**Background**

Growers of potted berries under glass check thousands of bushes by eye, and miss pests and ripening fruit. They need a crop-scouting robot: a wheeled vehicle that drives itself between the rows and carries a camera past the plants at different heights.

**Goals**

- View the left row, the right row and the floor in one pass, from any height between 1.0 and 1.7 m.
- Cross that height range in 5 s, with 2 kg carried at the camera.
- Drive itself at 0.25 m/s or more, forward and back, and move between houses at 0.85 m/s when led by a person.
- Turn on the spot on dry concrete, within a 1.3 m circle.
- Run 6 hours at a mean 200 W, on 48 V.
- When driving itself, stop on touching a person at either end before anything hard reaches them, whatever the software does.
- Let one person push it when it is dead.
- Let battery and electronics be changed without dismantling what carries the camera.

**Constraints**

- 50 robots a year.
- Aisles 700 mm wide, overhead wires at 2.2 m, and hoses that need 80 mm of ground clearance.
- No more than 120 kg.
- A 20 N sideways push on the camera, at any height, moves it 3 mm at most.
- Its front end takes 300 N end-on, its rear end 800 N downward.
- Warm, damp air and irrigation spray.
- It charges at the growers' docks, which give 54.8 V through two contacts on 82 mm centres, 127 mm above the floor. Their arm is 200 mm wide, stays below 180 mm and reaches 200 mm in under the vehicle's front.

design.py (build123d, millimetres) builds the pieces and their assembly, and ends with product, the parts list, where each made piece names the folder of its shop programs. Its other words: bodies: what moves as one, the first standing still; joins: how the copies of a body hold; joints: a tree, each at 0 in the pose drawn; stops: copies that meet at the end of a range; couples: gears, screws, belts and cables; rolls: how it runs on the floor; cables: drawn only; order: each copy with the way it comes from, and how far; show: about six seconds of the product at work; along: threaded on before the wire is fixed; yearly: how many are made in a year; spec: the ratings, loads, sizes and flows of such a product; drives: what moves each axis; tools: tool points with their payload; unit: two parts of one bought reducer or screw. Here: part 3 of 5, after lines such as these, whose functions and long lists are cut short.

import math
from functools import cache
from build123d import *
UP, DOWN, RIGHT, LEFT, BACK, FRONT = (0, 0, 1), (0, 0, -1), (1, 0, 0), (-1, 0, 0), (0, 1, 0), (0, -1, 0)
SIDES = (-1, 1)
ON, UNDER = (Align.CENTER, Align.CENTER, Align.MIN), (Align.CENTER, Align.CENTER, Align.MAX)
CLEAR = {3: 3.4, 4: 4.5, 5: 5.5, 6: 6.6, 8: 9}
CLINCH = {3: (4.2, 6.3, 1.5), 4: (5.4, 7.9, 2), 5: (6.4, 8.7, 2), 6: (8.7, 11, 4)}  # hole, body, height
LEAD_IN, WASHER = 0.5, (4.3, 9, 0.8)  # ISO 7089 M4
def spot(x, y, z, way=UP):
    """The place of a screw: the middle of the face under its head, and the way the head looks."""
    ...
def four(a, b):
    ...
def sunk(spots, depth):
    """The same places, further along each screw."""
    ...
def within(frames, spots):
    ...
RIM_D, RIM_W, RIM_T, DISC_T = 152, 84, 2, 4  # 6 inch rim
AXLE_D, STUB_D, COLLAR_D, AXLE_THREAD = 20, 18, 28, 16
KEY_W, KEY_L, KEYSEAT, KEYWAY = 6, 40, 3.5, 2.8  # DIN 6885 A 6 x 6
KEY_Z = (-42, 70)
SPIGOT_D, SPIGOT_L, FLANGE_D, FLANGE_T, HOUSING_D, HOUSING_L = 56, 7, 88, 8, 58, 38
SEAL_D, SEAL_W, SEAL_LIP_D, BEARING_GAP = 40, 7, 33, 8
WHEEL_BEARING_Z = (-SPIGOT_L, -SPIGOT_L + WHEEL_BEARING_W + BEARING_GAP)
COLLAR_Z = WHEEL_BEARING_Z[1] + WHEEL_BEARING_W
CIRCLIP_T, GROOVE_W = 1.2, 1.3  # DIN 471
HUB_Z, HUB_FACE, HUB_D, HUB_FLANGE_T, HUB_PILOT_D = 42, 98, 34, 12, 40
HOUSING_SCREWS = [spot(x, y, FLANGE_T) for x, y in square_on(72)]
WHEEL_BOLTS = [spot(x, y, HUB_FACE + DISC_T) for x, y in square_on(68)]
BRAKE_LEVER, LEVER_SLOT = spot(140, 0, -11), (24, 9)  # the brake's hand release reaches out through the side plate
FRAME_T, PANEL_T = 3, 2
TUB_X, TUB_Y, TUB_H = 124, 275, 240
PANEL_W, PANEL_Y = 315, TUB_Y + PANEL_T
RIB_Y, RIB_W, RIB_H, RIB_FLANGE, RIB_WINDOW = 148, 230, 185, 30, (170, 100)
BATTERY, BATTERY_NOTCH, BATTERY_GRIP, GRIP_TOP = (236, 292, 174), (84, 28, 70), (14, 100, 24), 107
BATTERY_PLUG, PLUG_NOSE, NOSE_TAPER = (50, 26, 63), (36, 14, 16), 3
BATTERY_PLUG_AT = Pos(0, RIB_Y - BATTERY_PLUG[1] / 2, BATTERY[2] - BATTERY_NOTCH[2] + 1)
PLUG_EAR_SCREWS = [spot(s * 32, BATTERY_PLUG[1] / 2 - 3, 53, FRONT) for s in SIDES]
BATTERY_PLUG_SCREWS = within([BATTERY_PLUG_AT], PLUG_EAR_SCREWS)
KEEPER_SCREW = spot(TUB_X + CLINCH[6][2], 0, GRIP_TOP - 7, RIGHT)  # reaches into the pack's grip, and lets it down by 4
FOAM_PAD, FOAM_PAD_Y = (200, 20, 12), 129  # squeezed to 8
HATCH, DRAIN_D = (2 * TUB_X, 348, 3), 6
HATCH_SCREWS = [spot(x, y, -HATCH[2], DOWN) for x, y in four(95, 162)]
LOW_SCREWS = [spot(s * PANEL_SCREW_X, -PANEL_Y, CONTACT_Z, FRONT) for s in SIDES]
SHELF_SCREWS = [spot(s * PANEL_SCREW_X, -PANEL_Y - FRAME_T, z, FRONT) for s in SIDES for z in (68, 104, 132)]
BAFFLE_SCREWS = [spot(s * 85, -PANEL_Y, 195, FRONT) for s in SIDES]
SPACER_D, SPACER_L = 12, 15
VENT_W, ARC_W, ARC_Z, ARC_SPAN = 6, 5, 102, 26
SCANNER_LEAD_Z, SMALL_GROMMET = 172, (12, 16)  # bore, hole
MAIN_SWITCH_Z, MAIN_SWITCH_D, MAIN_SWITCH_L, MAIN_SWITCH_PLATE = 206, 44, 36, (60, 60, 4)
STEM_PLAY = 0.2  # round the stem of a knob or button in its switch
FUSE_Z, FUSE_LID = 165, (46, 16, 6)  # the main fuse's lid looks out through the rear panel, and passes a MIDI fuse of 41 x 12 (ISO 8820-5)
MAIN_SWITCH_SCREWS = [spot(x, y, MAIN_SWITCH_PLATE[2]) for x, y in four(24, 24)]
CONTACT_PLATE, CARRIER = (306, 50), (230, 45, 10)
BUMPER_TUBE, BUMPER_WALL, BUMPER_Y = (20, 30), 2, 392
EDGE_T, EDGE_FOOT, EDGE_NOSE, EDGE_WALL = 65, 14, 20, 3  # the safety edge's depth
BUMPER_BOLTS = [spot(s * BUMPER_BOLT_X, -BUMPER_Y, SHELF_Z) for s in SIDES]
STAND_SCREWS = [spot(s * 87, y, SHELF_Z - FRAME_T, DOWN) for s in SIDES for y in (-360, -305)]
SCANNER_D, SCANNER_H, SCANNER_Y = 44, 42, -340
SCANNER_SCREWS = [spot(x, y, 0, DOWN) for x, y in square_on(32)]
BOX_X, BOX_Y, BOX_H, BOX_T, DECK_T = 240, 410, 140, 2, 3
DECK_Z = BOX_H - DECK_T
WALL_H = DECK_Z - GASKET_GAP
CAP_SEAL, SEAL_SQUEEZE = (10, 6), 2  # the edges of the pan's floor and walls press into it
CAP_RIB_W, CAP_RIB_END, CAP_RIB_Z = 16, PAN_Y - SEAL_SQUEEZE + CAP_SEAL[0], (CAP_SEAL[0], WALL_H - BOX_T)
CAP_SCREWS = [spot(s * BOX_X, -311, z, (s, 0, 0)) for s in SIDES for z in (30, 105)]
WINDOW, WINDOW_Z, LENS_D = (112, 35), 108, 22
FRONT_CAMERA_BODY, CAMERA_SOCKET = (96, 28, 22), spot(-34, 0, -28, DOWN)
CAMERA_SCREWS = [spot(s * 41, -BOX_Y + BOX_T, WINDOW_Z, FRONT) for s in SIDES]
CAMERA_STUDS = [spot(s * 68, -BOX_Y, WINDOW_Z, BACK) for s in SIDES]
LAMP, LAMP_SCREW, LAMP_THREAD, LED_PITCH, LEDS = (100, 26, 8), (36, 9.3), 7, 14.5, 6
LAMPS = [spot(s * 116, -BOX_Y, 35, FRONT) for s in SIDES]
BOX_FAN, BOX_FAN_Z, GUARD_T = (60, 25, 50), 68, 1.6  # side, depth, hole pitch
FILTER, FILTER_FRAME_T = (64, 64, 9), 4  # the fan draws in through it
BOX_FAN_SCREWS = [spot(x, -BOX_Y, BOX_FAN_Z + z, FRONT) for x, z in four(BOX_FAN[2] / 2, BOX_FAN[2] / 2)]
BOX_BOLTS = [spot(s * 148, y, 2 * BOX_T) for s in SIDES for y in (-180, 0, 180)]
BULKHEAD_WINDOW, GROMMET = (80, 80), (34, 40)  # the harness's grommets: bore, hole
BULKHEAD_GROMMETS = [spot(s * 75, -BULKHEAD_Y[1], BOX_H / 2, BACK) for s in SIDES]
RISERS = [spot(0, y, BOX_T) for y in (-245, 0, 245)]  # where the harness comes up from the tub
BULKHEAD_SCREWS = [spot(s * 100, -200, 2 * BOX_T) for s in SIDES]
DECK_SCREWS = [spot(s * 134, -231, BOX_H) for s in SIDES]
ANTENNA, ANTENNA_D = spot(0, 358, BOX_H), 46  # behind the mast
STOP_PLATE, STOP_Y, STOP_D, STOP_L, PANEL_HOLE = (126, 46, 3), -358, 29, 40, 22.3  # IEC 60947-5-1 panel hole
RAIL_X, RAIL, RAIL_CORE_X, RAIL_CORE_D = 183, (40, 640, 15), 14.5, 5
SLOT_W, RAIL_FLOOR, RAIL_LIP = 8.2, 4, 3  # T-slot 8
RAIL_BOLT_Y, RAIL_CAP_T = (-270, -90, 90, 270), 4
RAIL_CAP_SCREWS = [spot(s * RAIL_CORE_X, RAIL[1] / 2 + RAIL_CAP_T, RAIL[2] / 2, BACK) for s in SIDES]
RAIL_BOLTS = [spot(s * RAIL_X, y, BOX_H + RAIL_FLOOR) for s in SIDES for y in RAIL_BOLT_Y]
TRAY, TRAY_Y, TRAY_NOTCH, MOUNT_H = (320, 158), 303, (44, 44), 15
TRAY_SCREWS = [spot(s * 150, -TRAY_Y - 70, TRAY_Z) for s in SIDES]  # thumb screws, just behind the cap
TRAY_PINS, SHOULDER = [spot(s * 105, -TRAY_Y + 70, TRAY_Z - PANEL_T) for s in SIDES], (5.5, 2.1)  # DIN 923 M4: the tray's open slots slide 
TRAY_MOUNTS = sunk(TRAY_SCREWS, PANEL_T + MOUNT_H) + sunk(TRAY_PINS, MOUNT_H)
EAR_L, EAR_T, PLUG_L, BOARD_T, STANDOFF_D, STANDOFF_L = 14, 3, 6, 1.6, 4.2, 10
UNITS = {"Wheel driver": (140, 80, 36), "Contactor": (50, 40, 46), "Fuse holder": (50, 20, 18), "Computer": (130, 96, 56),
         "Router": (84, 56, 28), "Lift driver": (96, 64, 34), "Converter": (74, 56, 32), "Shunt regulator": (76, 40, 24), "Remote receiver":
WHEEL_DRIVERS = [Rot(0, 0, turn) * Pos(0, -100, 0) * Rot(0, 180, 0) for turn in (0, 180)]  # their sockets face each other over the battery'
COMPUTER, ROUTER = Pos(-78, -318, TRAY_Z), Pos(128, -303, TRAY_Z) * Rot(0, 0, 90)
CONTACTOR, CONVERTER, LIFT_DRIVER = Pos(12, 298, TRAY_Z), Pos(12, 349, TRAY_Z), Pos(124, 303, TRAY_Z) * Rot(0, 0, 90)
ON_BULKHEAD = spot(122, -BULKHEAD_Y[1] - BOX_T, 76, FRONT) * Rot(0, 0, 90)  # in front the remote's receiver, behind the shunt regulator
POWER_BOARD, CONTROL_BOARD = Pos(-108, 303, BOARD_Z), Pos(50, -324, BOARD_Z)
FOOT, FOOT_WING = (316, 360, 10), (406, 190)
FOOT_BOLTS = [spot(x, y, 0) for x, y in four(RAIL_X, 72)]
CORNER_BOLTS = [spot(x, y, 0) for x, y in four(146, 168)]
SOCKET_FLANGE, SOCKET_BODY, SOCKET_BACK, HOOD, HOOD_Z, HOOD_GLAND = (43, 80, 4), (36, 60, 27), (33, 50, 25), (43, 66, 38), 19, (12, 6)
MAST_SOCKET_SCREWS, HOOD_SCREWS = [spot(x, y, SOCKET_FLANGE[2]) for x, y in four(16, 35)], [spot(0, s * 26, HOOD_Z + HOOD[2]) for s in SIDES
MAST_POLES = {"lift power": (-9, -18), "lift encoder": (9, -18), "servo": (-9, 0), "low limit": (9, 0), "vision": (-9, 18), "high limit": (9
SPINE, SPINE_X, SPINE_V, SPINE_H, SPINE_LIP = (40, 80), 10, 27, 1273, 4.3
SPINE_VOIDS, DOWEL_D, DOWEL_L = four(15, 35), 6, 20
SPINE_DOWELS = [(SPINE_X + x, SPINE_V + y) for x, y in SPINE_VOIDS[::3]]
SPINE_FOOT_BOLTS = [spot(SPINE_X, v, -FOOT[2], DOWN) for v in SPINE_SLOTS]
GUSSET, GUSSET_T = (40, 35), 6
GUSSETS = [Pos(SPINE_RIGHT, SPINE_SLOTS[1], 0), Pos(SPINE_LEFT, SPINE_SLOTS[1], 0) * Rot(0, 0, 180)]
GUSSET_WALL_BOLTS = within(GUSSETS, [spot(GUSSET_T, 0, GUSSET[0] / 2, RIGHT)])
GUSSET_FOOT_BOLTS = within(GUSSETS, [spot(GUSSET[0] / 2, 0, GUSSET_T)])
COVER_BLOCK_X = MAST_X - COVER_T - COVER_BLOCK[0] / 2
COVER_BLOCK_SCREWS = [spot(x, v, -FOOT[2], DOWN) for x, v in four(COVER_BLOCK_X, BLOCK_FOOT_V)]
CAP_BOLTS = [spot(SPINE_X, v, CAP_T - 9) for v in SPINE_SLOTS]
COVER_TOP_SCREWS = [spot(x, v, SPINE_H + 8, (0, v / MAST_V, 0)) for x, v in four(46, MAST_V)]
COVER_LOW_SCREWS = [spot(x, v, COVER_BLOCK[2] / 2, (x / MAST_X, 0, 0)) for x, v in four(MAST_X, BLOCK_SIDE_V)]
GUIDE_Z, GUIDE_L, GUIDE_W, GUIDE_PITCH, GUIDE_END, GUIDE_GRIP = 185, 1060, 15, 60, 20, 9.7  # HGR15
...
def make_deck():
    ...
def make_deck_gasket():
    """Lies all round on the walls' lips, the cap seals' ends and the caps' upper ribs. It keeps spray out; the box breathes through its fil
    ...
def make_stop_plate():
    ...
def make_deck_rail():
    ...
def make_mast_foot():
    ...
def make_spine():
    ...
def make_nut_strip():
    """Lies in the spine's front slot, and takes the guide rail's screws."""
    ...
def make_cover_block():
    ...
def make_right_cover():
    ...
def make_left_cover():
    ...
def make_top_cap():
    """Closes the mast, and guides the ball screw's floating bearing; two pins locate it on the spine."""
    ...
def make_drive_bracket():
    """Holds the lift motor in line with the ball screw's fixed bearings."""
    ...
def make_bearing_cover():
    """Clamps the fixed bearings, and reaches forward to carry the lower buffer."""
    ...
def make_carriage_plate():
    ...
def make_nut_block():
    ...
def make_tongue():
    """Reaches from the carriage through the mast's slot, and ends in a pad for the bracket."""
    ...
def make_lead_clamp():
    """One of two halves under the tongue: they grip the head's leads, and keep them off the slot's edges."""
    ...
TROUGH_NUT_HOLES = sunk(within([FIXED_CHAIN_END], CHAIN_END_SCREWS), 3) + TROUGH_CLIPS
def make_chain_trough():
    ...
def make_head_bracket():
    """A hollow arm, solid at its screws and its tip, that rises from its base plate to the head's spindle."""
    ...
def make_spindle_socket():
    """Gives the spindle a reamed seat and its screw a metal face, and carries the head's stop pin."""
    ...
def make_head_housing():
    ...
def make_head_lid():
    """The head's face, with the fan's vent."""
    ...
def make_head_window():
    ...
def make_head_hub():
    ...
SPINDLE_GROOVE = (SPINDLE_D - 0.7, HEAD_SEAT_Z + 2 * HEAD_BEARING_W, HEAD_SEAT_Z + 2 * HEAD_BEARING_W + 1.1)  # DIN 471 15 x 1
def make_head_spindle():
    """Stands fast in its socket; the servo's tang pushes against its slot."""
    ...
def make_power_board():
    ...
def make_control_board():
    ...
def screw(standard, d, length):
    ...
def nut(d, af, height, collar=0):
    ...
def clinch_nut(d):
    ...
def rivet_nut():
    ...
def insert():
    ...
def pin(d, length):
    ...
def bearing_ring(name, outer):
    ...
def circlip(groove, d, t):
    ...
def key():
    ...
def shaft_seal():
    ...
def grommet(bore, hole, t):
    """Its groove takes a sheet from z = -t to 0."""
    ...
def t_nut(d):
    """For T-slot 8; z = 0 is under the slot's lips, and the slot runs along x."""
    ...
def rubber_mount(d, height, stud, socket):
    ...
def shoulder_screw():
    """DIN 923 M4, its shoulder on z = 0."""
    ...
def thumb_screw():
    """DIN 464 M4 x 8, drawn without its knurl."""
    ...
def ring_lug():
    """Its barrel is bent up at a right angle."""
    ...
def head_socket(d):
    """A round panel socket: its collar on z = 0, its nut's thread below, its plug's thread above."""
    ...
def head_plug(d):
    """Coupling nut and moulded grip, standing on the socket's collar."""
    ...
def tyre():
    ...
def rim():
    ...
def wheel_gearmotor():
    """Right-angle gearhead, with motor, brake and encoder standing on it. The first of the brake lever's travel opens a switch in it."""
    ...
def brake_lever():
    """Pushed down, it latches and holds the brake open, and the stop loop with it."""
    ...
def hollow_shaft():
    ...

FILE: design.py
def battery():
    """Its socket looks up from a notch in one end, so that it goes home one way round only."""
    length, width, height = BATTERY
    with BuildPart() as p:
        Box(*BATTERY, align=ON)
        chamfer(p.edges(), 6)
        with Locations((0, width / 2, height)):
            Box(*BATTERY_NOTCH, align=(Align.CENTER, Align.MAX, Align.MAX), mode=Mode.SUBTRACT)
        with Locations(BATTERY_PLUG_AT):
            Box(PLUG_NOSE[0] + 0.4, PLUG_NOSE[1] + 0.4, PLUG_NOSE[2] + 1, align=UNDER, mode=Mode.SUBTRACT)
        with Locations(*[(s * (length - BATTERY_GRIP[0]) / 2, 0, GRIP_TOP) for s in SIDES]):
            Box(*BATTERY_GRIP, align=UNDER, mode=Mode.SUBTRACT)
    return p.part


def battery_plug():
    """Its tapered nose floats in its case, and finds the socket as the pack comes up."""
    with BuildPart() as p:
        Box(*PLUG_NOSE, align=UNDER)
        chamfer(p.edges().group_by(Axis.Z)[0], NOSE_TAPER)
        Box(*BATTERY_PLUG, align=ON)
        with Locations((0, BATTERY_PLUG[1] / 2, BATTERY_PLUG[2])):
            Box(BATTERY_PLUG[0] + 28, EAR_T, 20, align=(Align.CENTER, Align.MAX, Align.MAX))
        drill(PLUG_EAR_SCREWS, CLEAR[4], EAR_T)
    return p.part


def mast_socket():
    """Its flange seals on the deck, at z = 0."""
    with BuildPart() as p:
        for (width, length, height), way in ((SOCKET_FLANGE, UP), (SOCKET_BODY, UP), (SOCKET_BACK, DOWN)):
            with BuildSketch():
                RectangleRounded(width, length, 4)
            extrude(amount=height, dir=way)
        drill(MAST_SOCKET_SCREWS, CLEAR[4], SOCKET_FLANGE[2])
        drill(MAST_SOCKET_THREADS, 4, 12)
    return p.part


MAST_SOCKET_THREADS = sunk(HOOD_SCREWS, HOOD_Z + HOOD[2] - SOCKET_BODY[2])


def mast_plug():
    """A hood that overlaps its socket, with a sealing gland for each lead."""
    with BuildPart() as p:
        with BuildSketch(Plane.XY.offset(HOOD_Z)):
            RectangleRounded(*HOOD[:2], 6)
        extrude(amount=HOOD[2])
        with BuildSketch(Plane.XY.offset(HOOD_Z)):
            RectangleRounded(SOCKET_BODY[0] + 0.2, SOCKET_BODY[1] + 0.2, 4)
        extrude(amount=SOCKET_BODY[2] - HOOD_Z, mode=Mode.SUBTRACT)
        with Locations(*[(x, y, HOOD_Z + HOOD[2]) for x, y in MAST_POLES.values()]):
            Cylinder(HOOD_GLAND[0] / 2, HOOD_GLAND[1], align=ON)
        drill(HOOD_SCREWS, CLEAR[4], HOOD[2])
    return p.part


# Sockets of the electronic units: face, place along it, height (on top: x, y)
SOCKETS = {"Wheel driver": {name: (BACK, 55 - 22 * k, 24) for k, name in enumerate(("left power", "left encoder", "supply", "bus", "right encoder", "right power"))},
           "Contactor": {"in": (LEFT, 13, 39), "out": (LEFT, -13, 39), "coil": (UP, 14, 0)},
           "Fuse holder": {"in": (UP, -14, 0), "out": (UP, 14, 0)},
           "Computer": {"supply": (FRONT, 54, 34), "bus": (BACK, 54, 16), "head": (FRONT, -12, 20), "net": (FRONT, 32, 20), "camera": (FRONT, 10, 40), "scanner": (FRONT, -54, 34)},
           "Router": {"supply": (LEFT, 17, 18), "net": (LEFT, -17, 18), "antenna": (UP, -28, 0)},
           "Lift driver": {"supply": (BACK, -12, 26), "bus": (BACK, -34, 26), "power": (BACK, 34, 26), "encoder": (BACK, 12, 26)},
           "Converter": {"in": (UP, -22, 17), "out": (UP, 22, 17)},
           "Shunt regulator": {"in": (UP, 22, 0)},
           "Remote receiver": {"control": (UP, 22, 0), "antenna": (UP, -4, 0)}}


def socket(unit, name):
    """The mouth of a socket, looking out."""
    (length, width, height), (face, along, up) = UNITS[unit], SOCKETS[unit][name]
    if face == UP:
        return spot(along, up, height + 2)
    return spot(face[0] * (length / 2 + PLUG_L), along, up, face) if face[0] else spot(along, face[1] * (width / 2 + PLUG_L), up, face)


@cache
def electronic_unit(unit, fins=0):
    length, width, height = UNITS[unit]
    with BuildPart() as p:
        Box(length, width, height, align=ON)
        fillet(p.edges().filter_by(Axis.Z), 3)
        Box(length + 2 * EAR_L, min(width - 6, 40), EAR_T, align=ON)
        if fins:
            with Locations((0, -8, height)), GridLocations(length / (fins + 1), 1, fins, 1):
                Box(length / (fins + 1) - 3, width - 30, 8, align=UNDER, mode=Mode.SUBTRACT)
        with Locations(*[socket(unit, name) for name in SOCKETS[unit]]):
            Box(14, 11, PLUG_L + 1, align=UNDER)
        drill(ear_screws(unit), CLEAR[4], EAR_T)
    return p.part


def fuse_holder():
    with BuildPart() as p:
        add(electronic_unit("Fuse holder"))
        with BuildSketch():
            RectangleRounded(*FUSE_LID[:2], 2)
        extrude(amount=-FUSE_LID[2])
    return p.part


def stem(play=0.0, mode=Mode.ADD):
    """What keeps a knob or button in its switch, below z = 0."""
    with Locations((0, 0, -4 + play)):
        Box(10 + 2 * play, 10 + 2 * play, 3 + 2 * play, align=UNDER, mode=mode)
    Cylinder(3 + play, 4, align=UNDER, mode=mode)


def stop_switch():
    """A 22 mm panel device, its collar on z = 0."""
    with BuildPart() as p:
        lathe([(0, 5), (STOP_D - 4, 5), (STOP_D - 2, 4), (STOP_D - 2, 0), (22, 0), (22, -16), (20, -16), (20, -STOP_L), (0, -STOP_L)])
        with Locations((0, 0, 5)):
            stem(STEM_PLAY, Mode.SUBTRACT)
    return p.part


def main_switch():
    with BuildPart() as p:
        with BuildSketch():
            RectangleRounded(*MAIN_SWITCH_PLATE[:2], 6)
        extrude(amount=MAIN_SWITCH_PLATE[2])
        Cylinder(MAIN_SWITCH_D / 2, MAIN_SWITCH_L, align=UNDER)
        drill(MAIN_SWITCH_SCREWS, CLEAR[4], MAIN_SWITCH_PLATE[2])
        with Locations((0, 0, MAIN_SWITCH_PLATE[2])):
            stem(STEM_PLAY, Mode.SUBTRACT)
    return p.part


def stop_head():
    with BuildPart() as p:
        Cylinder(STOP_D / 2, 13, align=ON)
        fillet(p.edges().sort_by(Axis.Z)[-1], 3)
        stem()
    return p.part


def switch_knob():
    with BuildPart() as p:
        Cylinder(17, 4, align=ON)
        with BuildSketch():
            SlotOverall(40, 10, rotation=90)
        extrude(amount=18)
        stem()
    return p.part


def scanner():
    with BuildPart() as p:
        lathe([(0, -2), (12, -2), (12, 0), (SCANNER_D, 0), (SCANNER_D, 18), (SCANNER_D - 3, 19), (SCANNER_D - 3, 21), (SCANNER_D, 22), (SCANNER_D, SCANNER_H - 3), (SCANNER_D - 6, SCANNER_H), (0, SCANNER_H)])
        drill(SCANNER_SCREWS, 3, 6)
    return p.part


@cache
def safety_edge():
    """A hollow rubber nose, which switches at 8 mm and gives 45."""
    path, tips = bumper_path()
    y, z, nose = BUMPER_TUBE[0] / 2, BUMPER_TUBE[1] / 2, EDGE_NOSE / 2
    with BuildPart() as p:
        with BuildSketch(Plane(tips[0])), Locations((y, 0)):
            for back, wall, mode in ((0, 0, Mode.ADD), (2 * EDGE_WALL, EDGE_WALL, Mode.SUBTRACT)):
                half = [(back, z - wall), (EDGE_FOOT, z - wall), (EDGE_T - nose, nose - wall)]
                add(outline(half + [(u, -v) for u, v in half[::-1]]), mode=mode)
                with Locations((EDGE_T - nose, 0)):
                    Circle(nose - wall, mode=mode)
        sweep(path=path)
    return p.part


@cache
def tube_plug():
    w, h = BUMPER_TUBE
    with BuildPart() as p:
        with BuildSketch():
            RectangleRounded(w, h, 3)
        extrude(amount=3)
        with BuildSketch():
            RectangleRounded(w - 2 * BUMPER_WALL, h - 2 * BUMPER_WALL, 2)
        extrude(amount=-12)
    return p.part


@cache
def rail_cap():
    with BuildPart() as p:
        with BuildSketch():
            RectangleRounded(RAIL[0], RAIL[2], 1.5)
            with GridLocations(2 * RAIL_CORE_X, 1, 2, 1):
                Circle(CLEAR[6] / 2, mode=Mode.SUBTRACT)
        extrude(amount=RAIL_CAP_T)
    return p.part

@cache
def cap_seal():
    """Runs along the foot of a cap, and up both its tabs to the deck's gasket."""
    start = CAP_RIB_END - CAP_SEAL[0]
    with BuildPart() as p:
        extrude(cap_lining(CAP_SEAL[1], start, BOX_T), WALL_H, UP)
        with Locations((0, -CAP_RIB_END, CAP_SEAL[0])):
            Box(2 * BOX_X, BOX_Y, WALL_H, align=(Align.CENTER, Align.MAX, Align.MIN), mode=Mode.SUBTRACT)
    return p.part


def antenna():
    with BuildPart() as p:
        lathe([(0, -12), (12, -12), (12, 0), (ANTENNA_D, 0), (ANTENNA_D, 8), (ANTENNA_D - 10, 13), (0, 14)])
    return p.part


@cache
def lamp():
    with BuildPart() as p:
        with BuildSketch():
            SlotOverall(*LAMP[:2])
        extrude(amount=LAMP[2])
        chamfer(p.edges().group_by(Axis.Z)[-1], 1.5)
        drill(sunk(LAMP_SCREWS, BOX_T), 4, LAMP_THREAD)
        Cylinder(5, 8, align=UNDER)
        with BuildSketch(Plane.XY.offset(LAMP[2])):
            SlotOverall(LEDS * LED_PITCH, 13)
        extrude(amount=-3, mode=Mode.SUBTRACT)
        with Locations((0, 0, LAMP[2] - 3)):
            Box(LEDS * LED_PITCH + 4, 3.06, 1.03, align=ON, mode=Mode.SUBTRACT)
    return p.part


@cache
def lamp_lenses():
    with BuildPart() as p:
        with Locations((0, 0, LAMP[2] - 3)):
            Box(LEDS * LED_PITCH + 3.9, 3, 1, align=ON)
            with GridLocations(LED_PITCH, 1, LEDS, 1):
                Cone(5.5, 3.5, 3, align=ON)
    return p.part


def front_camera():
    """Looks along z through its plate."""
    with BuildPart() as p:
        Box(*FRONT_CAMERA_BODY, align=UNDER)
        lathe([(0, -1), (LENS_D, -1), (LENS_D, 5), (LENS_D - 4, 5), (LENS_D - 8, 3), (0, 4)])
        with Locations(CAMERA_SOCKET):
            Box(14, 11, PLUG_L, align=UNDER)
        drill([spot(s.position.X, 0, 0) for s in CAMERA_SCREWS], 4, 8)
    return p.part


def fan(side, depth, pitch, hole):
    with BuildPart() as p:
        with BuildSketch():
            RectangleRounded(side, side, 4)
            Circle(side / 2 - 2, mode=Mode.SUBTRACT)
            Circle(side / 5)
            with GridLocations(pitch, pitch, 2, 2):
                Circle(hole / 2, mode=Mode.SUBTRACT)
        extrude(amount=depth)
        with PolarLocations(side / 3, 7), Locations(Location((0, 0, depth / 2), (40, 0, 0))):
            Box(side / 3 - 3, 0.9 * depth, 1)
    return p.part


def fan_guard():
    side, _, pitch = BOX_FAN
    with BuildPart() as p:
        with BuildSketch():
            for r in range(side // 2 - 2, 5, -7):
                Circle(r)
                Circle(r - GUARD_T, mode=Mode.SUBTRACT)
            for s in SIDES:
                Rectangle(pitch * math.sqrt(2), GUARD_T, rotation=s * 45)
            with GridLocations(pitch, pitch, 2, 2):
                Circle(4)
                Circle(CLEAR[4] / 2, mode=Mode.SUBTRACT)
        extrude(amount=GUARD_T)
    return p.part


def fan_filter():
    """A frame with a foam mat behind a snap-on grille."""
    with BuildPart() as p:
        with BuildSketch():
            RectangleRounded(*FILTER[:2], 4)
            Circle(BOX_FAN[0] / 2 - 3, mode=Mode.SUBTRACT)
        extrude(amount=FILTER[2])
        with Locations((0, 0, FILTER[2])), GridLocations(1, 8, 1, 7):
            Box(BOX_FAN[0], 2, 2, align=UNDER)
        counterbore([spot(x, y, FILTER_FRAME_T) for x, y in FAN_CORNERS], 4, FILTER_FRAME_T, FILTER[2])
    return p.part


@cache
def cable_clip(eye):
    """Its screw is at the origin; the leads run along y through its eye, which opens when the screw is out."""
    width, height = eye[0] + 2.4, eye[1] + 2.4
    with BuildPart() as p:
        Box(11, 8, CLIP_T, align=ON)
        with BuildSketch(Plane.XZ), Locations((-5 - width / 2, height / 2)):
            Rectangle(width, height)
            RectangleRounded(*eye, 1.5, mode=Mode.SUBTRACT)
        extrude(amount=4, both=True)
        drill([spot(0, 0, CLIP_T)], CLEAR[3], CLIP_T)
    return p.part


@cache
def gusset():
    leg, width = GUSSET
    with BuildPart() as p:
        extrude(Plane.XZ * outline([(0, 0), (leg, 0), (leg, GUSSET_T), (GUSSET_T, leg), (0, leg)]), width / 2, both=True)
        with Locations((GUSSET_T, 0, GUSSET_T)):
            Box(leg, width - 8, leg, align=(Align.MIN, Align.CENTER, Align.MIN), mode=Mode.SUBTRACT)
        drill([spot(GUSSET_T, 0, leg / 2, RIGHT), spot(leg / 2, 0, GUSSET_T)], CLEAR[6], GUSSET_T)
    return p.part


def guide_section(play=0.0):
    w = GUIDE_W / 2 + play
    half = [(w, 0), (w, -4), (w - 2, -6), (w - 2, -8), (w, -10), (w, -13.5), (w - 1.5, -GUIDE_W - play)]
    return outline(half + [(-x, y) for x, y in half[::-1]])


def guide_rail():
    with BuildPart() as p:
        extrude(guide_section(), GUIDE_L, UP)
        counterbore(GUIDE_SCREWS, 4, GUIDE_GRIP, GUIDE_W)
    return p.part


RUNNER_FACE = [spot(x, -RUNNER_H, z, FRONT) for x, z in RUNNER_HOLES]


@cache
def runner_block():
    with BuildPart() as p:
        with Locations((0, -RUNNER_H, 0)):
            Box(RUNNER[0], RUNNER_H - 4.3, 40, align=(Align.CENTER, Align.MIN, Align.CENTER))
        with Locations((0, 1 - RUNNER_H, 0)):
            Box(RUNNER[0] - 1, RUNNER_H - 5.3, RUNNER[1], align=(Align.CENTER, Align.MIN, Align.CENTER))
        extrude(guide_section(0.02), RUNNER[1], both=True, mode=Mode.SUBTRACT)
        drill(RUNNER_FACE, 4, RUNNER_THREAD)
    return p.part


SCREW_THREAD = (FIXED_SEAT_Z - 7.5, FIXED_SEAT_Z)
TOP_GROOVE = (9.6, TOP_BEARING_W, TOP_BEARING_W + 1.1)  # DIN 471 10 x 1, from the journal's shoulder


def ball_screw():
    """A shoulder and a circlip hold the upper bearing's inner ring."""
    shoulder, (d, z0, z1) = SPINE_H - DRIVE_Z + TOP_FLOAT, TOP_GROOVE
    end = shoulder + TOP_JOURNAL_L
    with BuildPart() as p:
        lathe([(0, 27), (LIFT_SHAFT_D, 27), (LIFT_SHAFT_D, SCREW_THREAD[0]), (12, SCREW_THREAD[0]), (12, DRIVE_H), (SCREW_D, DRIVE_H), (SCREW_D, shoulder - 1),
               (TOP_SHOULDER_D, shoulder - 1), (TOP_SHOULDER_D, shoulder), (10, shoulder), (10, end - LEAD_IN), (10 - 2 * LEAD_IN, end), (0, end)])
        lathe([(d, shoulder + z0), (SCREW_D, shoulder + z0), (SCREW_D, shoulder + z1), (d, shoulder + z1)], Mode.SUBTRACT)
    return p.part


def ball_nut():
    top = NUT_BLOCK[2]
    with BuildPart() as p:
        lathe([(SCREW_D + 0.1, top - 47), (BALL_NUT_D - 0.03, top - 47), (BALL_NUT_D - 0.03, top), (48, top), (48, top + 10), (SCREW_D + 0.1, top + 10)])
        Box(50, 40, 200, mode=Mode.INTERSECT)
        drill(BALL_NUT_SCREWS, CLEAR[5], 10)
    return p.part


def screw_lock_nut():
    """Round, so that it bears on the inner ring only; two flats take the spanner."""
    with BuildPart() as p:
        add(tube(12, 18, 6))
        Box(20, 16, 6, align=ON, mode=Mode.INTERSECT)
    return p.part


def lift_motor():
    w = LIFT_MOTOR_W / 2
    with BuildPart() as p:
        extrude(outline(bevelled(w, w, 1, 1)), LIFT_FLANGE_T, DOWN)
        extrude(outline(bevelled(w, w, 13, 13)), LIFT_MOTOR_L, DOWN)
        Cylinder(DRIVE_PILOT_D / 2 - 0.02, 2.5, align=ON)
        with Locations(*[(0, -w, at.position.Z) for at in LIFT_SOCKETS]):
            Box(14, 16, 14, align=(Align.CENTER, Align.MAX, Align.CENTER))
        with Locations(*LIFT_SOCKETS):
            Cylinder(6, PLUG_L + 2, align=UNDER)
        drill(LIFT_MOTOR_SCREWS, CLEAR[4], LIFT_FLANGE_T)
        drill([spot(0, 0, 2.5)], LIFT_SHAFT_D + 0.1, 32.5)
    return p.part


def lift_rotor():
    with BuildPart() as p, Locations((0, 0, -29.9)):
        Cylinder(LIFT_SHAFT_D / 2, 53, align=ON)
    return p.part


def coupling():
    d, length = COUPLING
    with BuildPart() as p:
        lathe([(LIFT_SHAFT_D, 0), (d, 0), (d, 11), (d - 1, 11), (d - 1, length - 11), (d, length - 11), (d, length), (LIFT_SHAFT_D, length)])
        drill([spot(7, -d / 2, z - COUPLING_Z, FRONT) for z in COUPLING_SCREW_Z], 5.5, 7)
    return p.part


@cache
def limit_sensor():
    with BuildPart() as p:
        with Locations((SENSOR_T / 2, 1.5, 0)):
            Box(SENSOR_T, 9, SENSOR_L)
        Box(*SENSOR_FOOT, SENSOR_L, align=(Align.MIN, Align.CENTER, Align.CENTER))
        with Locations((0, 0, 10)):
            Box(3, SLOT_W - 0.4, 6)  # key in the T-slot
        drill([spot(SENSOR_T, 0, 0, RIGHT)], CLEAR[3], SENSOR_T)
        drill([spot(SENSOR_T - 4, -3, SENSOR_COIL_Z, FRONT)], 7, 0.2)  # the face of its coil
    return p.part


@cache
def chain_end():
    """The chain's anchor link: its back on y = 0."""
    w, length = CHAIN_END
    with BuildPart() as p:
        Box(w, CHAIN_T + 3, length, align=(Align.CENTER, Align.MAX, Align.CENTER))
        with Locations((0, -3, 0)):
            Box(w - 4, CHAIN_T, length, align=(Align.CENTER, Align.MAX, Align.CENTER), mode=Mode.SUBTRACT)
        drill(CHAIN_END_SCREWS, CLEAR[3], 3)
    return p.part


def head_servo():
    bearings_end = HEAD_SEAT_Z + 2 * HEAD_BEARING_W
    top = HEAD_HUB_L + SERVO_FLANGE_T
    with BuildPart() as p:
        lathe([(HEAD_NECK_D, bearings_end), (HEAD_SEAT_D - 0.05, bearings_end), (HEAD_SEAT_D - 0.05, HEAD_HUB_L), (HEAD_HUB_D, HEAD_HUB_L), (HEAD_HUB_D, top), (SERVO_D, top), (SERVO_D, HEAD_HUB_L + SERVO_L),
               (0, HEAD_HUB_L + SERVO_L), (0, top + 8), (SERVO_SHAFT_D + 0.1, top + 8), (SERVO_SHAFT_D + 0.1, HEAD_HUB_L), (HEAD_NECK_D, HEAD_HUB_L)])
        with Locations(SERVO_SOCKET):
            Box(8, 8, 5, align=UNDER)
        drill(SERVO_SCREWS, CLEAR[3], SERVO_FLANGE_T)
    return p.part


def servo_output():
    with BuildPart() as p:
        with Locations((0, 0, SPINDLE_END + 0.5)):
            Cylinder(SERVO_SHAFT_D / 2, HEAD_HUB_L + SERVO_FLANGE_T + 7.4 - SPINDLE_END, align=ON)
            Box(TANG_W, 10, TANG_L + 0.5, align=UNDER)
    return p.part


DEPTH_CAMERA_FACE = sunk(DEPTH_CAMERA_SCREWS, HEAD_WALL)


def depth_camera():
    side, depth = DEPTH_CAMERA
    face = Plane((HEAD_SIDE - HEAD_WALL, EYE_Y, 0), x_dir=BACK, z_dir=RIGHT)
    with BuildPart() as p:
        with BuildSketch(face):
            RectangleRounded(side, side, 4)
        extrude(amount=-depth)
        drill([face.location * Pos(s * 9, 0) for s in SIDES], 8, 1.5)
        with Locations(DEPTH_CAMERA_SOCKET):
            Box(7, 12, PLUG_L, align=UNDER)
        drill(DEPTH_CAMERA_FACE, 3, 7)
    return p.part


def vision_module():
    w, length, h = VISION
    with BuildPart() as p:
        with Locations((VISION_X, -HEAD_BACK - length / 2, 0)):
            Box(w, length, h)
            with Locations((-w / 2, 0, 0)), Locations(*[(0, 0, z) for z in range(-24, 25, 8)]):
                Box(20, length, 5, mode=Mode.SUBTRACT)
        with Locations(*VISION_SOCKETS.values()):
            Box(14, 11, PLUG_L, align=UNDER)
        drill(sunk(VISION_SCREWS, HEAD_BACK), 3, 7)
    return p.part


# Fasteners: standard, thread, length, places

FLIP, MAIN_SWITCH = Rot(180, 0, 0), ENDS[1] * SWITCH_ON_PANEL
BOX_FAN_AT = BOX_ENDS[1] * spot(0, BOX_T - BOX_Y, BOX_FAN_Z, BACK)
FAN_CORNERS = four(BOX_FAN[2] / 2, BOX_FAN[2] / 2)
SCREWS = {
    "Housing screw": ("ISO4762", 6, 25, within(DRIVES, HOUSING_SCREWS)),
    "Wheel bolt": ("ISO4017", 8, 16, within(DRIVES, WHEEL_BOLTS)),
    "Hatch screw": ("ISO7380", 6, 16, within([CHASSIS], HATCH_SCREWS)),
    "Keeper screw": ("ISO4762", 6, 20, within(ENDS, [KEEPER_SCREW])),
    "Battery plug screw": ("ISO7380", 4, 10, within([CHASSIS], BATTERY_PLUG_SCREWS)),
    "Bulkhead screw": ("ISO7380", 5, 8, within(BOX_ENDS, BULKHEAD_SCREWS)),
    "Unit screw": ("ISO7380", 4, 8, within([BOX], DRIVER_SCREWS + FRONT_UNIT_SCREWS + REAR_UNIT_SCREWS) + within(BOX_ENDS, BULKHEAD_UNIT_SCREWS)),
    "Board screw": ("ISO7380", 3, 6, within([BOX], CONTROL_BOARD_SCREWS + POWER_BOARD_SCREWS)),
    "Panel screw": ("ISO7380", 5, 8, within(ENDS[1:], LOW_SCREWS)),
    "Shelf screw": ("ISO7380", 5, 10, within(ENDS, SHELF_SCREWS) + within(ENDS[:1], sunk(LOW_SCREWS, -PANEL_T))),
    "Switch screw": ("ISO7380", 4, 8, within([MAIN_SWITCH], MAIN_SWITCH_SCREWS)),
    "Baffle screw": ("ISO7380", 5, 22, within([CHASSIS], BAFFLE_SCREWS)),
    "Carrier screw": ("ISO10642", 4, 16, within([CONTACTS], CARRIER_SCREWS)),
    "Pad screw": ("ISO4762", 4, 8, within(PADS, PAD_SCREWS)),
    "Terminal screw": ("ISO4762", 4, 6, within(PADS, sunk([PAD_TERMINAL], -2 * WASHER[2]))),
    "Bumper bolt": ("ISO7380", 6, 16, within(ENDS, BUMPER_BOLTS)),
    "Stand screw": ("ISO7380", 4, 8, within([CHASSIS], STAND_SCREWS)),
    "Scanner screw": ("ISO7380", 3, 6, within([SCANNER], sunk(SCANNER_SCREWS, -PANEL_T))),
    "Box bolt": ("ISO4762", 6, 12, within([BOX], BOX_BOLTS)),
    "Cap screw": ("ISO7380", 4, 8, within(BOX_ENDS, CAP_SCREWS)),
    "Camera screw": ("ISO7380", 4, 8, within([BOX], CAMERA_SCREWS)),
    "Filter screw": ("ISO7380", 4, 12, within(BOX_ENDS[1:], sunk(BOX_FAN_SCREWS, -FILTER_FRAME_T))),
    "Guard screw": ("ISO7380", 4, 8, [BOX_FAN_AT * spot(x, y, BOX_FAN[1] + GUARD_T) for x, y in FAN_CORNERS]),
    "Lamp screw": ("ISO7380", 4, 8, within([BOX], within(LAMPS, LAMP_SCREWS))),
    "Deck screw": ("ISO4762", 5, 8, within(BOX_ENDS, DECK_SCREWS)),
    "Socket screw": ("ISO7380", 4, 10, within([MAST_SOCKET], MAST_SOCKET_SCREWS)),
    "Hood screw": ("ISO4762", 4, 40, within([MAST_SOCKET], HOOD_SCREWS)),
    "Rail bolt": ("ISO7380", 5, 12, within([BOX], RAIL_BOLTS)),
    "Rail cap screw": ("ISO7380", 6, 12, within(RAILS, RAIL_CAP_SCREWS)),
    "Foot bolt": ("ISO4762", 6, 20, within([MAST], FOOT_BOLTS)),
    "Corner bolt": ("ISO4762", 6, 35, within([MAST], CORNER_BOLTS)),
    "Spine bolt": ("ISO4762", 8, 30, within([MAST], SPINE_FOOT_BOLTS) + within([MAST_TOP], CAP_BOLTS)),
    "Gusset bolt": ("ISO4762", 6, 16, within([MAST], GUSSET_WALL_BOLTS + GUSSET_FOOT_BOLTS)),
    "Block screw": ("ISO4762", 4, 18, within([MAST], COVER_BLOCK_SCREWS)),
    "Cover screw": ("ISO7380", 4, 8, within([MAST], COVER_TOP_SCREWS + COVER_LOW_SCREWS)),
    "Guide screw": ("ISO4762", 4, 20, within([GUIDE], GUIDE_SCREWS)),
    "Drive bolt": ("ISO4762", 6, 50, within([LIFT_DRIVE], DRIVE_BOLTS)),
    "Motor screw": ("ISO4762", 4, 12, within([LIFT_DRIVE], LIFT_MOTOR_SCREWS)),
    "Bearing cover screw": ("ISO4762", 4, 12, within([LIFT_DRIVE], BEARING_COVER_SCREWS)),
    "Sensor screw": ("ISO4762", 3, 20, within([MAST * s for s in SENSORS], [spot(SENSOR_T, 0, 0, RIGHT)])),
    "Trough clip screw": ("ISO7380", 3, 6, within([MAST], sunk(TROUGH_CLIPS, -CLIP_T))),
    "Spine clip screw": ("ISO7380", 3, 10, within([MAST], sunk(SPINE_CLIPS, -CLIP_T))),
    "Carriage clip screw": ("ISO7380", 3, 8, within([CARRIAGE], sunk([CARRIAGE_CLIP], -CLIP_T))),
    "Trough screw": ("ISO7380", 4, 12, within([MAST], TROUGH_SCREWS)),
    "Anchor screw": ("ISO7380", 3, 8, within([MAST * FIXED_CHAIN_END, CARRIAGE * MOVING_CHAIN_END], CHAIN_END_SCREWS)),
    "Runner screw": ("ISO4762", 4, 10, within([CARRIAGE], RUNNER_SCREWS)),
    "Nut screw": ("ISO4762", 5, 20, within([NUT], BALL_NUT_SCREWS + NUT_BLOCK_SCREWS)),
    "Tongue screw": ("ISO4762", 5, 40, within([BRACKET], TONGUE_SCREWS)),
    "Clamp screw": ("ISO4762", 3, 40, within([CLAMP], CLAMP_SCREWS)),
    "Bracket screw": ("ISO4762", 4, 18, within([BRACKET], sunk(BRACKET_SCREWS, -WASHER[2]))),
    "Spindle screw": ("ISO4762", 5, 16, [HEAD_AXIS * SPINDLE_SCREW]),
    "Back screw": ("ISO10642", 3, 10, within([HEAD_AXIS], HUB_SCREWS) + within([HEAD], VISION_SCREWS)),
    "Head screw": ("ISO10642", 3, 8, within([HEAD], DEPTH_CAMERA_SCREWS + HEAD_LID_SCREWS)),
    "Servo screw": ("ISO4762", 3, 10, within([HEAD_AXIS], SERVO_SCREWS)),
    "Fan screw": ("ISO4762", 3, 20, within([HEAD], HEAD_FAN_SCREWS)),
}
BLACK_SCREWS = ("Panel screw", "Shelf screw", "Rail cap screw", "Baffle screw", "Bumper bolt", "Cap screw", "Deck screw", "Foot bolt", "Corner bolt", "Bracket screw", "Clamp screw")


def screws(name):
    *size, spots = SCREWS[name]
    return [place * screw(*size) for place in spots]


def behind(spots, depth):
    """The places of nuts: at that depth under the screws' heads, looking the other way."""
    return [s * FLIP for s in sunk(spots, depth)]


def in_slot(spots, depth, turn=0):
    return [s * Rot(0, 0, turn) for s in sunk(spots, depth)]


def places(name):
    return SCREWS[name][3]


def of_side(name, at):
    return f"{name}-{1 if at.position.X > 0 else 2}"


def of_end(name, at):
    return f"{name}-{1 if at.position.Y < 0 else 2}"


FLANGE_NUTS = behind(within(ENDS, LOW_SCREWS + sunk(SHELF_SCREWS, FRAME_T)), PANEL_T + FRAME_T)
UNIT_NUTS = behind(places("Unit screw"), EAR_T + PANEL_T)
# By thread: the sheet that each is pressed into, and its place
CLINCH_NUTS = {
    3: [("Chain trough-1", at) for at in behind(within([MAST], TROUGH_NUT_HOLES), PANEL_T)],
    4: [(sheet, at) for sheet, lot in (
        ("Box pan-1", behind(places("Cap screw"), 2 * BOX_T) + behind(within(BOX_ENDS, TRAY_MOUNTS), BOX_T) + UNIT_NUTS[:4]),
        ("Front tray-1", UNIT_NUTS[4:8]), ("Rear tray-1", UNIT_NUTS[8:14]), ("Bulkhead-1", UNIT_NUTS[14:16]), ("Bulkhead-2", UNIT_NUTS[16:]),
        ("Rib-2", behind(places("Battery plug screw"), EAR_T + FRAME_T)), ("Deck-1", behind(places("Socket screw"), SOCKET_FLANGE[2] + DECK_T)),
        ("Rear panel-1", behind(places("Switch screw"), MAIN_SWITCH_PLATE[2] + PANEL_T)), ("Contact plate-1", behind(places("Carrier screw"), CARRIER[2] + PANEL_T)),
        ("Scanner stand-1", behind(places("Stand screw"), FRAME_T + PANEL_T))) for at in lot],
    5: [(of_side("Side plate", at), at) for at in FLANGE_NUTS] + [("Baffle-1", at) for at in behind(places("Baffle screw"), 2 * PANEL_T + SPACER_L)]
    + [("Box pan-1", at) for at in behind(places("Bulkhead screw"), 2 * BOX_T)] + [(of_end("Bulkhead", at), at) for at in behind(places("Deck screw"), DECK_T + BOX_T)]
    + [(of_side("Pedestal", at), at) for at in behind(places("Rail bolt"), RAIL_FLOOR + DECK_T + BOX_T)],
    6: [(of_side("Side plate", at), at) for at in behind(places("Box bolt"), 2 * BOX_T + FRAME_T)] + [(of_end("Floor plate", at), at) for at in behind(places("Hatch screw"), HATCH[2] + PANEL_T)]
    + [("Deck-1", at) for at in behind(places("Corner bolt"), FOOT[2] + SPACER_L + DECK_T)] + [(of_side("Side plate", at), at) for at in sunk(places("Keeper screw"), CLINCH[6][2])],
}
T_NUTS_M6 = in_slot(places("Foot bolt"), FOOT[2] + RAIL_LIP, 90) + in_slot(within([MAST], GUSSET_WALL_BOLTS), GUSSET_T + SPINE_LIP) + in_slot(places("Drive bolt"), 40 + SPINE_LIP)
T_NUTS_M4 = in_slot(places("Trough screw"), PANEL_T + SPINE_LIP)
T_NUTS_M3 = in_slot(places("Sensor screw"), SENSOR_T + SPINE_LIP) + in_slot(places("Spine clip screw"), CLIP_T + SPINE_LIP, 90)
SPACERS = sunk(places("Baffle screw"), PANEL_T + SPACER_L) + sunk(places("Corner bolt"), FOOT[2] + SPACER_L)
STUDS = within([BOX], CAMERA_STUDS) + within(ENDS[1:], FUSE_STUDS)
STUD_NUTS = sunk(STUDS[:2], -2 * BOX_T) + sunk(STUDS[2:], -PANEL_T - EAR_T)
WHEEL_BEARINGS = within(DRIVES, [Pos(0, 0, z) for z in WHEEL_BEARING_Z])
FIXED_BEARINGS = [LIFT_DRIVE * Pos(0, 0, FIXED_SEAT_Z + k * FIXED_BEARING_W) for k in (0, 1)]
TOP_BEARING = MAST_TOP * Pos(SCREW_X, SCREW_V, TOP_FLOAT)
HEAD_BEARINGS = [HEAD_AXIS * Pos(0, 0, HEAD_SEAT_Z + k * HEAD_BEARING_W) for k in (0, 1)]
KEYS = within(DRIVES, [Pos(d / 2 - KEYSEAT, 0, z) for d, z in zip((STUB_D, AXLE_D), KEY_Z)])
INSERTS = within([HEAD], sunk(HEAD_FAN_SCREWS, HEAD_FAN[1]) + sunk(HEAD_LID_SCREWS, HEAD_WALL) + INSTRUMENT_HOLES)
SMALL_GROMMETS = [CHASSIS * spot(0, -PANEL_Y, SCANNER_LEAD_Z, FRONT), CHASSIS * spot(0, SPACER_L - TUB_Y, SCANNER_LEAD_Z, FRONT), ENDS[1] * spot(0, -PANEL_Y, ARC_Z, FRONT)]
FRONT_CAMERA = BOX * spot(0, 2 * BOX_T - BOX_Y, WINDOW_Z, FRONT)
HARNESS_GROMMETS = within([BOX], RISERS) + within(BOX_ENDS, BULKHEAD_GROMMETS)
HEAD_FAN_AT = HEAD * spot(HEAD_X, HEAD_WALL + FAN_BOSS - HEAD_L, 0, BACK)
TUBE_PLUGS = within(BUMPERS, bumper_path()[1])
HEAD_PLUGS = {d: HEAD * at * Pos(0, 0, HEAD_SOCKET_COLLAR) for d, at in HEAD_SOCKETS.items()}
SPRING_PINS = [at * Pos(x, v, -DOWEL_L / 2) for at in (MAST, MAST_TOP) for x, v in SPINE_DOWELS]

if __name__ == "__main__":
    side_plate, rib, pad, foam, shelf, bar, spacer = make_side_plate(), make_rib(), make_contact_pad(), make_battery_pad(), make_shelf(), make_bumper_bar(), make_spacer()
    housing, axle, hub, inner_spacer, outer_spacer = make_bearing_housing(), make_axle(), make_hub(), make_inner_spacer(), make_outer_spacer()
    floor_plate, pedestal, bulkhead, deck_rail, cover_block = make_floor_plate(), make_pedestal(), make_bulkhead(), make_deck_rail(), make_cover_block()

    shelf_brace, lead_clamp, cap_rib = make_shelf_brace(), make_lead_clamp(), make_cap_rib()
    assembly = Compound(children=[
        *[at * side_plate for at in ENDS],  # Side plate
        *[at * floor_plate for at in ENDS],  # Floor plate
        *[at * rib for at in ENDS],  # Rib
        CHASSIS * make_front_panel(),  # Front panel-1
        ENDS[1] * make_rear_panel(),  # Rear panel-1
        CHASSIS * make_baffle(),  # Baffle-1
        *[at * spacer for at in SPACERS],  # Spacer
        CHASSIS * make_contact_plate(),  # Contact plate-1
        CONTACTS * make_contact_carrier(),  # Contact carrier-1
        *[at * pad for at in PADS],  # Contact pad
        *[at * PAD_TERMINAL * ring_lug() for at in PADS],  # Ring lug
        *[at * PAD_TERMINAL * Pos(0, 0, WASHER[2]) * tube(*WASHER) for at in PADS],  # Terminal washer
        *[at * shelf for at in ENDS],  # Shelf
        *[at * shelf_brace for at in BRACES],  # Shelf brace
        *[at * bar for at in BUMPERS],  # Bumper bar
        *[at * rivet_nut() for at in sunk(places("Bumper bolt"), FRAME_T)],  # Rivet nut
        *[at * safety_edge() for at in BUMPERS],  # Safety edge
        *[at * tube_plug() for at in TUBE_PLUGS],  # Tube plug
        STAND * make_scanner_stand(),  # Scanner stand-1
        SCANNER * scanner(),  # Laser scanner-1
        MAIN_SWITCH * main_switch(),  # Main switch-1
        MAIN_SWITCH * Pos(0, 0, MAIN_SWITCH_PLATE[2]) * switch_knob(),  # Switch knob-1
        *[at * grommet(*SMALL_GROMMET, PANEL_T) for at in SMALL_GROMMETS],  # Small grommet
        STAND * Pos(0, SCANNER_Y, 0) * grommet(*SMALL_GROMMET, FRAME_T),  # Shelf grommet-1
        ENDS[1] * FUSE_ON_PANEL * fuse_holder(),  # Fuse holder-1
        CHASSIS * battery(),  # Battery-1
        CHASSIS * BATTERY_PLUG_AT * battery_plug(),  # Battery plug-1
        *[at * Pos(0, -FOAM_PAD_Y, RIB_H - FRAME_T) * foam for at in ENDS],  # Battery pad
        CHASSIS * make_belly_hatch(),  # Belly hatch-1

        *[at * housing for at in DRIVES],  # Bearing housing
        *[at * axle for at in DRIVES],  # Axle
        *[at * bearing_ring("6204", False) for at in WHEEL_BEARINGS],  # Wheel bearing inner
        *[at * bearing_ring("6204", True) for at in WHEEL_BEARINGS],  # Wheel bearing outer
        *[at * Pos(0, 0, WHEEL_BEARING_Z[1] - BEARING_GAP) * inner_spacer for at in DRIVES],  # Inner spacer
        *[at * Pos(0, 0, WHEEL_BEARING_Z[1] - BEARING_GAP) * outer_spacer for at in DRIVES],  # Outer spacer
        *[at * Pos(0, 0, -SPIGOT_L - CIRCLIP_T) * circlip(AXLE_GROOVE[0], 23.2, CIRCLIP_T) for at in DRIVES],  # Axle circlip
        *[at * Pos(0, 0, COLLAR_Z) * shaft_seal() for at in DRIVES],  # Shaft seal
        *[at * key() for at in KEYS],  # Key
        *[at * wheel_gearmotor() for at in DRIVES],  # Wheel gearmotor
        *[at * hollow_shaft() for at in DRIVES],  # Hollow shaft
        *[at * BRAKE_LEVER * brake_lever() for at in DRIVES],  # Brake lever
        *[at * hub for at in DRIVES],  # Hub
        *[at * Pos(0, 0, HUB_FACE + DISC_T) * tube(17, 30, 3) for at in DRIVES],  # Axle washer
        *[at * Pos(0, 0, HUB_FACE + DISC_T + 3) * nut(AXLE_THREAD, 24, 14.8, 4.8) for at in DRIVES],  # Axle nut
        *[at * rim() for at in DRIVES],  # Rim
        *[at * tyre() for at in TYRES],  # Tyre

        BOX * make_box_pan(),  # Box pan-1
        BOX * make_front_cap(),  # Front cap-1
        BOX_ENDS[1] * make_rear_cap(),  # Rear cap-1
        *[at * Pos(0, 0, z) * cap_rib for at in BOX_ENDS for z in CAP_RIB_Z],  # Cap rib
        *[at * cap_seal() for at in BOX_ENDS],  # Cap seal
        BOX * make_camera_plate(),  # Camera plate-1
        FRONT_CAMERA * front_camera(),  # Front camera-1
        *[BOX * at * lamp() for at in LAMPS],  # Lamp
        *[BOX * at * lamp_lenses() for at in LAMPS],  # Lamp lenses
        BOX_FAN_AT * fan(*BOX_FAN, 4),  # Box fan-1
        BOX_FAN_AT * Pos(0, 0, BOX_FAN[1]) * fan_guard(),  # Fan guard-1
        BOX_ENDS[1] * spot(0, -BOX_Y, BOX_FAN_Z, FRONT) * fan_filter(),  # Fan filter-1
        *[at * pedestal for at in BOX_ENDS],  # Pedestal
        *[at * bulkhead for at in BOX_ENDS],  # Bulkhead
        *[at * grommet(*GROMMET, BOX_T) for at in HARNESS_GROMMETS],  # Harness grommet
        *[BOX * at * electronic_unit("Wheel driver", 12) for at in WHEEL_DRIVERS],  # Wheel driver
        *[at * rubber_mount(15, MOUNT_H, (4, 6), 7) for at in within(BOX_ENDS, TRAY_MOUNTS)],  # Rubber mount
        *[at * shoulder_screw() for at in within(BOX_ENDS, TRAY_PINS)],  # Shoulder screw
        *[at * thumb_screw() for at in within(BOX_ENDS, TRAY_SCREWS)],  # Thumb screw
        BOX * make_front_tray(),  # Front tray-1
        BOX * COMPUTER * electronic_unit("Computer", 12),  # Computer-1
        BOX * ROUTER * electronic_unit("Router"),  # Router-1
        BOX * CONTROL_BOARD * make_control_board(),  # Control board-1
        BOX * make_rear_tray(),  # Rear tray-1
        BOX * CONTACTOR * electronic_unit("Contactor"),  # Contactor-1
        BOX * CONVERTER * electronic_unit("Converter", 6),  # Converter-1
        BOX * LIFT_DRIVER * electronic_unit("Lift driver", 8),  # Lift driver-1
        BOX * POWER_BOARD * make_power_board(),  # Power board-1
        BOX * ON_BULKHEAD * electronic_unit("Remote receiver"),  # Remote receiver-1
        BOX_ENDS[1] * ON_BULKHEAD * electronic_unit("Shunt regulator"),  # Shunt regulator-1
        BOX * Pos(0, 0, DECK_Z) * make_deck_gasket(),  # Deck gasket-1
        BOX * make_deck(),  # Deck-1
        STOP * make_stop_plate(),  # Stop plate-1
        STOP * Pos(0, 0, STOP_PLATE[2]) * stop_switch(),  # Stop switch-1
        STOP * Pos(0, 0, -DECK_T) * FLIP * nut(22, 26, 5),  # Stop nut-1
        STOP * Pos(0, 0, STOP_PLATE[2] + 5) * stop_head(),  # Stop button-1
        BOX * ANTENNA * antenna(),  # Antenna-1
        BOX * behind([ANTENNA], DECK_T)[0] * nut(12, 17, 5),  # Antenna nut-1
        MAST_SOCKET * mast_socket(),  # Mast socket-1
        *[at * deck_rail for at in RAILS],  # Deck rail
        *[at * spot(0, RAIL[1] / 2, RAIL[2] / 2, BACK) * rail_cap() for at in RAILS],  # Rail cap

        MAST * make_mast_foot(),  # Mast foot-1
        MAST_SOCKET * mast_plug(),  # Mast plug-1
        MAST * Pos(SPINE_X, SPINE_V, 0) * make_spine(),  # Spine-1
        *[at * tube(0.6 * DOWEL_D, DOWEL_D, DOWEL_L) for at in SPRING_PINS],  # Spring pin
        *[MAST * at * gusset() for at in GUSSETS],  # Gusset
        *[MAST * Pos(s * COVER_BLOCK_X, 0, 0) * cover_block for s in SIDES],  # Cover block
        MAST * make_right_cover(),  # Right cover-1
        MAST * make_left_cover(),  # Left cover-1
        MAST_TOP * make_top_cap(),  # Top cap-1
        GUIDE * make_nut_strip(),  # Nut strip-1
        GUIDE * guide_rail(),  # Guide rail-1
        LIFT_DRIVE * make_drive_bracket(),  # Drive bracket-1
        *[LIFT_DRIVE * at * pin(*DRIVE_PIN) for at in sunk(DRIVE_PINS, DRIVE_PIN_DEPTH)],  # Drive dowel
        LIFT_DRIVE * Pos(0, 0, DRIVE_H) * make_bearing_cover(),  # Bearing cover-1
        LIFT_DRIVE * lift_motor(),  # Lift motor-1
        LIFT_DRIVE * lift_rotor(),  # Lift rotor-1
        LIFT_DRIVE * Pos(0, 0, COUPLING_Z) * coupling(),  # Coupling-1
        LIFT_DRIVE * ball_screw(),  # Ball screw-1
        LIFT_DRIVE * Pos(0, 0, FIXED_SEAT_Z - 6) * screw_lock_nut(),  # Screw lock nut-1
        LIFT_DRIVE * Pos(0, 0, DRIVE_H - FIXED_SEAT_DEPTH) * tube(*SUPPORT_RING),  # Support ring-1
        *[at * bearing_ring("6201", False) for at in FIXED_BEARINGS],  # Fixed bearing inner
        *[at * bearing_ring("6201", True) for at in FIXED_BEARINGS],  # Fixed bearing outer
        TOP_BEARING * bearing_ring("6000", False),  # Top bearing inner-1
        TOP_BEARING * bearing_ring("6000", True),  # Top bearing outer-1
        TOP_BEARING * Pos(0, 0, TOP_GROOVE[1]) * circlip(TOP_GROOVE[0], 13.2, 1),  # Screw circlip-1
        *[at * rubber_mount(BUFFER, BUFFER, (6, 10), 0) for at in (LIFT_DRIVE * LOW_BUFFER, MAST_TOP * HIGH_BUFFER)],  # Buffer
        *[MAST * at * limit_sensor() for at in SENSORS],  # Limit sensor
        MAST * make_chain_trough(),  # Chain trough-1
        *[at * chain_end() for at in (MAST * FIXED_CHAIN_END, CARRIAGE * MOVING_CHAIN_END)],  # Chain anchor
        *[MAST * at * cable_clip(CLIP_EYE) for at in TROUGH_CLIPS + SPINE_CLIPS],  # Cable clip

        *[CARRIAGE * Pos(SPINE_X, RUNNER_H, z) * runner_block() for z in RUNNER_Z],  # Runner block
        CARRIAGE * make_carriage_plate(),  # Carriage plate-1
        NUT * make_nut_block(),  # Nut block-1
        NUT * ball_nut(),  # Ball nut-1
        BRACKET * make_tongue(),  # Tongue-1
        CARRIAGE * CARRIAGE_CLIP * cable_clip(TALL_CLIP_EYE),  # Carriage clip-1
        *[at * lead_clamp for at in (CLAMP * FLIP, CLAMP)],  # Lead clamp
        BRACKET * make_head_bracket(),  # Head bracket-1
        *[BRACKET * at * tube(*WASHER) for at in BRACKET_SCREWS],  # Bracket washer
        HEAD_AXIS * make_spindle_socket(),  # Spindle socket-1
        HEAD_AXIS * STOP_PIN_HOLE * Pos(0, 0, -STOP_PIN_DEPTH) * pin(*STOP_PIN),  # Stop pin-1
        HEAD_AXIS * make_head_spindle(),  # Head spindle-1
        HEAD_AXIS * Pos(0, 0, SPINDLE_GROOVE[1]) * circlip(SPINDLE_GROOVE[0], 19, 1),  # Spindle circlip-1
        *[at * bearing_ring("6902", False) for at in HEAD_BEARINGS],  # Head bearing inner
        *[at * bearing_ring("6902", True) for at in HEAD_BEARINGS],  # Head bearing outer
        HEAD_AXIS * make_head_hub(),  # Head hub-1
        HEAD_AXIS * head_servo(),  # Head servo-1
        HEAD_AXIS * servo_output(),  # Servo output-1
        HEAD * make_head_housing(),  # Head housing-1
        HEAD * make_head_lid(),  # Head lid-1
        HEAD * spot(HEAD_SIDE, EYE_Y, 0, RIGHT) * Rot(0, 0, 90) * make_head_window(),  # Head window-1
        HEAD * depth_camera(),  # Depth camera-1
        HEAD * vision_module(),  # Vision module-1
        HEAD_FAN_AT * fan(*HEAD_FAN, CLEAR[3]),  # Head fan-1
        HEAD * HEAD_SOCKETS[12] * head_socket(12),  # Vision socket-1
        HEAD * behind([HEAD_SOCKETS[12]], HEAD_WALL)[0] * nut(12, 15, 3),  # Vision socket nut-1
        HEAD_PLUGS[12] * head_plug(12),  # Vision plug-1
        HEAD * HEAD_SOCKETS[8] * head_socket(8),  # Servo socket-1
        HEAD * behind([HEAD_SOCKETS[8]], HEAD_WALL)[0] * nut(8, 11, 3),  # Servo socket nut-1
        HEAD_PLUGS[8] * head_plug(8),  # Servo plug-1

        *[at * insert() for at in INSERTS],  # Insert
        *[at * clinch_nut(6) for _, at in CLINCH_NUTS[6]],  # Clinch nut M6
        *[at * clinch_nut(5) for _, at in CLINCH_NUTS[5]],  # Clinch nut M5
        *[at * clinch_nut(4) for _, at in CLINCH_NUTS[4]],  # Clinch nut M4
        *[at * clinch_nut(3) for _, at in CLINCH_NUTS[3]],  # Clinch nut M3
        *[at * tube(3, STANDOFF_D, STANDOFF_L) for at in sunk(places("Board screw"), BOARD_T + STANDOFF_L)],  # Standoff
        *[at * pin(4, 10) for at in STUDS],  # Stud
        *[at * nut(4, 7, 3.2, 1.8) for at in STUD_NUTS],  # Lock nut M4
        *[at * t_nut(6) for at in T_NUTS_M6],  # Slot nut M6
        *[at * t_nut(4) for at in T_NUTS_M4],  # Slot nut M4
        *[at * t_nut(3) for at in T_NUTS_M3],  # Slot nut M3
        *screws("Housing screw"),  # Housing screw
        *screws("Wheel bolt"),  # Wheel bolt
        *screws("Hatch screw"),  # Hatch screw
        *screws("Keeper screw"),  # Keeper screw
        *screws("Battery plug screw"),  # Battery plug screw
        *screws("Bulkhead screw"),  # Bulkhead screw
        *screws("Unit screw"),  # Unit screw
        *screws("Board screw"),  # Board screw
        *screws("Panel screw"),  # Panel screw
        *screws("Shelf screw"),  # Shelf screw
        *screws("Switch screw"),  # Switch screw
        *screws("Baffle screw"),  # Baffle screw
        *screws("Carrier screw"),  # Carrier screw
        *screws("Pad screw"),  # Pad screw
        *screws("Terminal screw"),  # Terminal screw
        *screws("Bumper bolt"),  # Bumper bolt
        *screws("Stand screw"),  # Stand screw
        *screws("Scanner screw"),  # Scanner screw
        *screws("Box bolt"),  # Box bolt
        *screws("Cap screw"),  # Cap screw
        *screws("Camera screw"),  # Camera screw
        *screws("Filter screw"),  # Filter screw
        *screws("Guard screw"),  # Guard screw
        *screws("Lamp screw"),  # Lamp screw
        *screws("Deck screw"),  # Deck screw
        *screws("Socket screw"),  # Socket screw
        *screws("Hood screw"),  # Hood screw
        *screws("Rail bolt"),  # Rail bolt
        *screws("Rail cap screw"),  # Rail cap screw
        *screws("Foot bolt"),  # Foot bolt
        *screws("Corner bolt"),  # Corner bolt
        *screws("Spine bolt"),  # Spine bolt
        *screws("Gusset bolt"),  # Gusset bolt
        *screws("Block screw"),  # Block screw
        *screws("Cover screw"),  # Cover screw
        *screws("Guide screw"),  # Guide screw
        *screws("Drive bolt"),  # Drive bolt
        *screws("Motor screw"),  # Motor screw
        *screws("Bearing cover screw"),  # Bearing cover screw
        *screws("Sensor screw"),  # Sensor screw
        *screws("Trough clip screw"),  # Trough clip screw
        *screws("Spine clip screw"),  # Spine clip screw
        *screws("Carriage clip screw"),  # Carriage clip screw
        *screws("Trough screw"),  # Trough screw
        *screws("Anchor screw"),  # Anchor screw
        *screws("Runner screw"),  # Runner screw
        *screws("Nut screw"),  # Nut screw
        *screws("Tongue screw"),  # Tongue screw
        *screws("Clamp screw"),  # Clamp screw
        *screws("Bracket screw"),  # Bracket screw
        *screws("Spindle screw"),  # Spindle screw
        *screws("Back screw"),  # Back screw
        *screws("Head screw"),  # Head screw
        *screws("Servo screw"),  # Servo screw
        *screws("Fan screw"),  # Fan screw
    ])


# The product

STEEL, ALU_SHEET, ALU, PROFILE = "mild steel S235", "aluminium 5052-H32", "aluminium 6061-T6", "aluminium 6063-T6"
WHITE, BLACK, PLATED, ANODISED = "#dfe5e8 paint", "#1a1c1f paint", "zinc steel", "#17191c anodised"
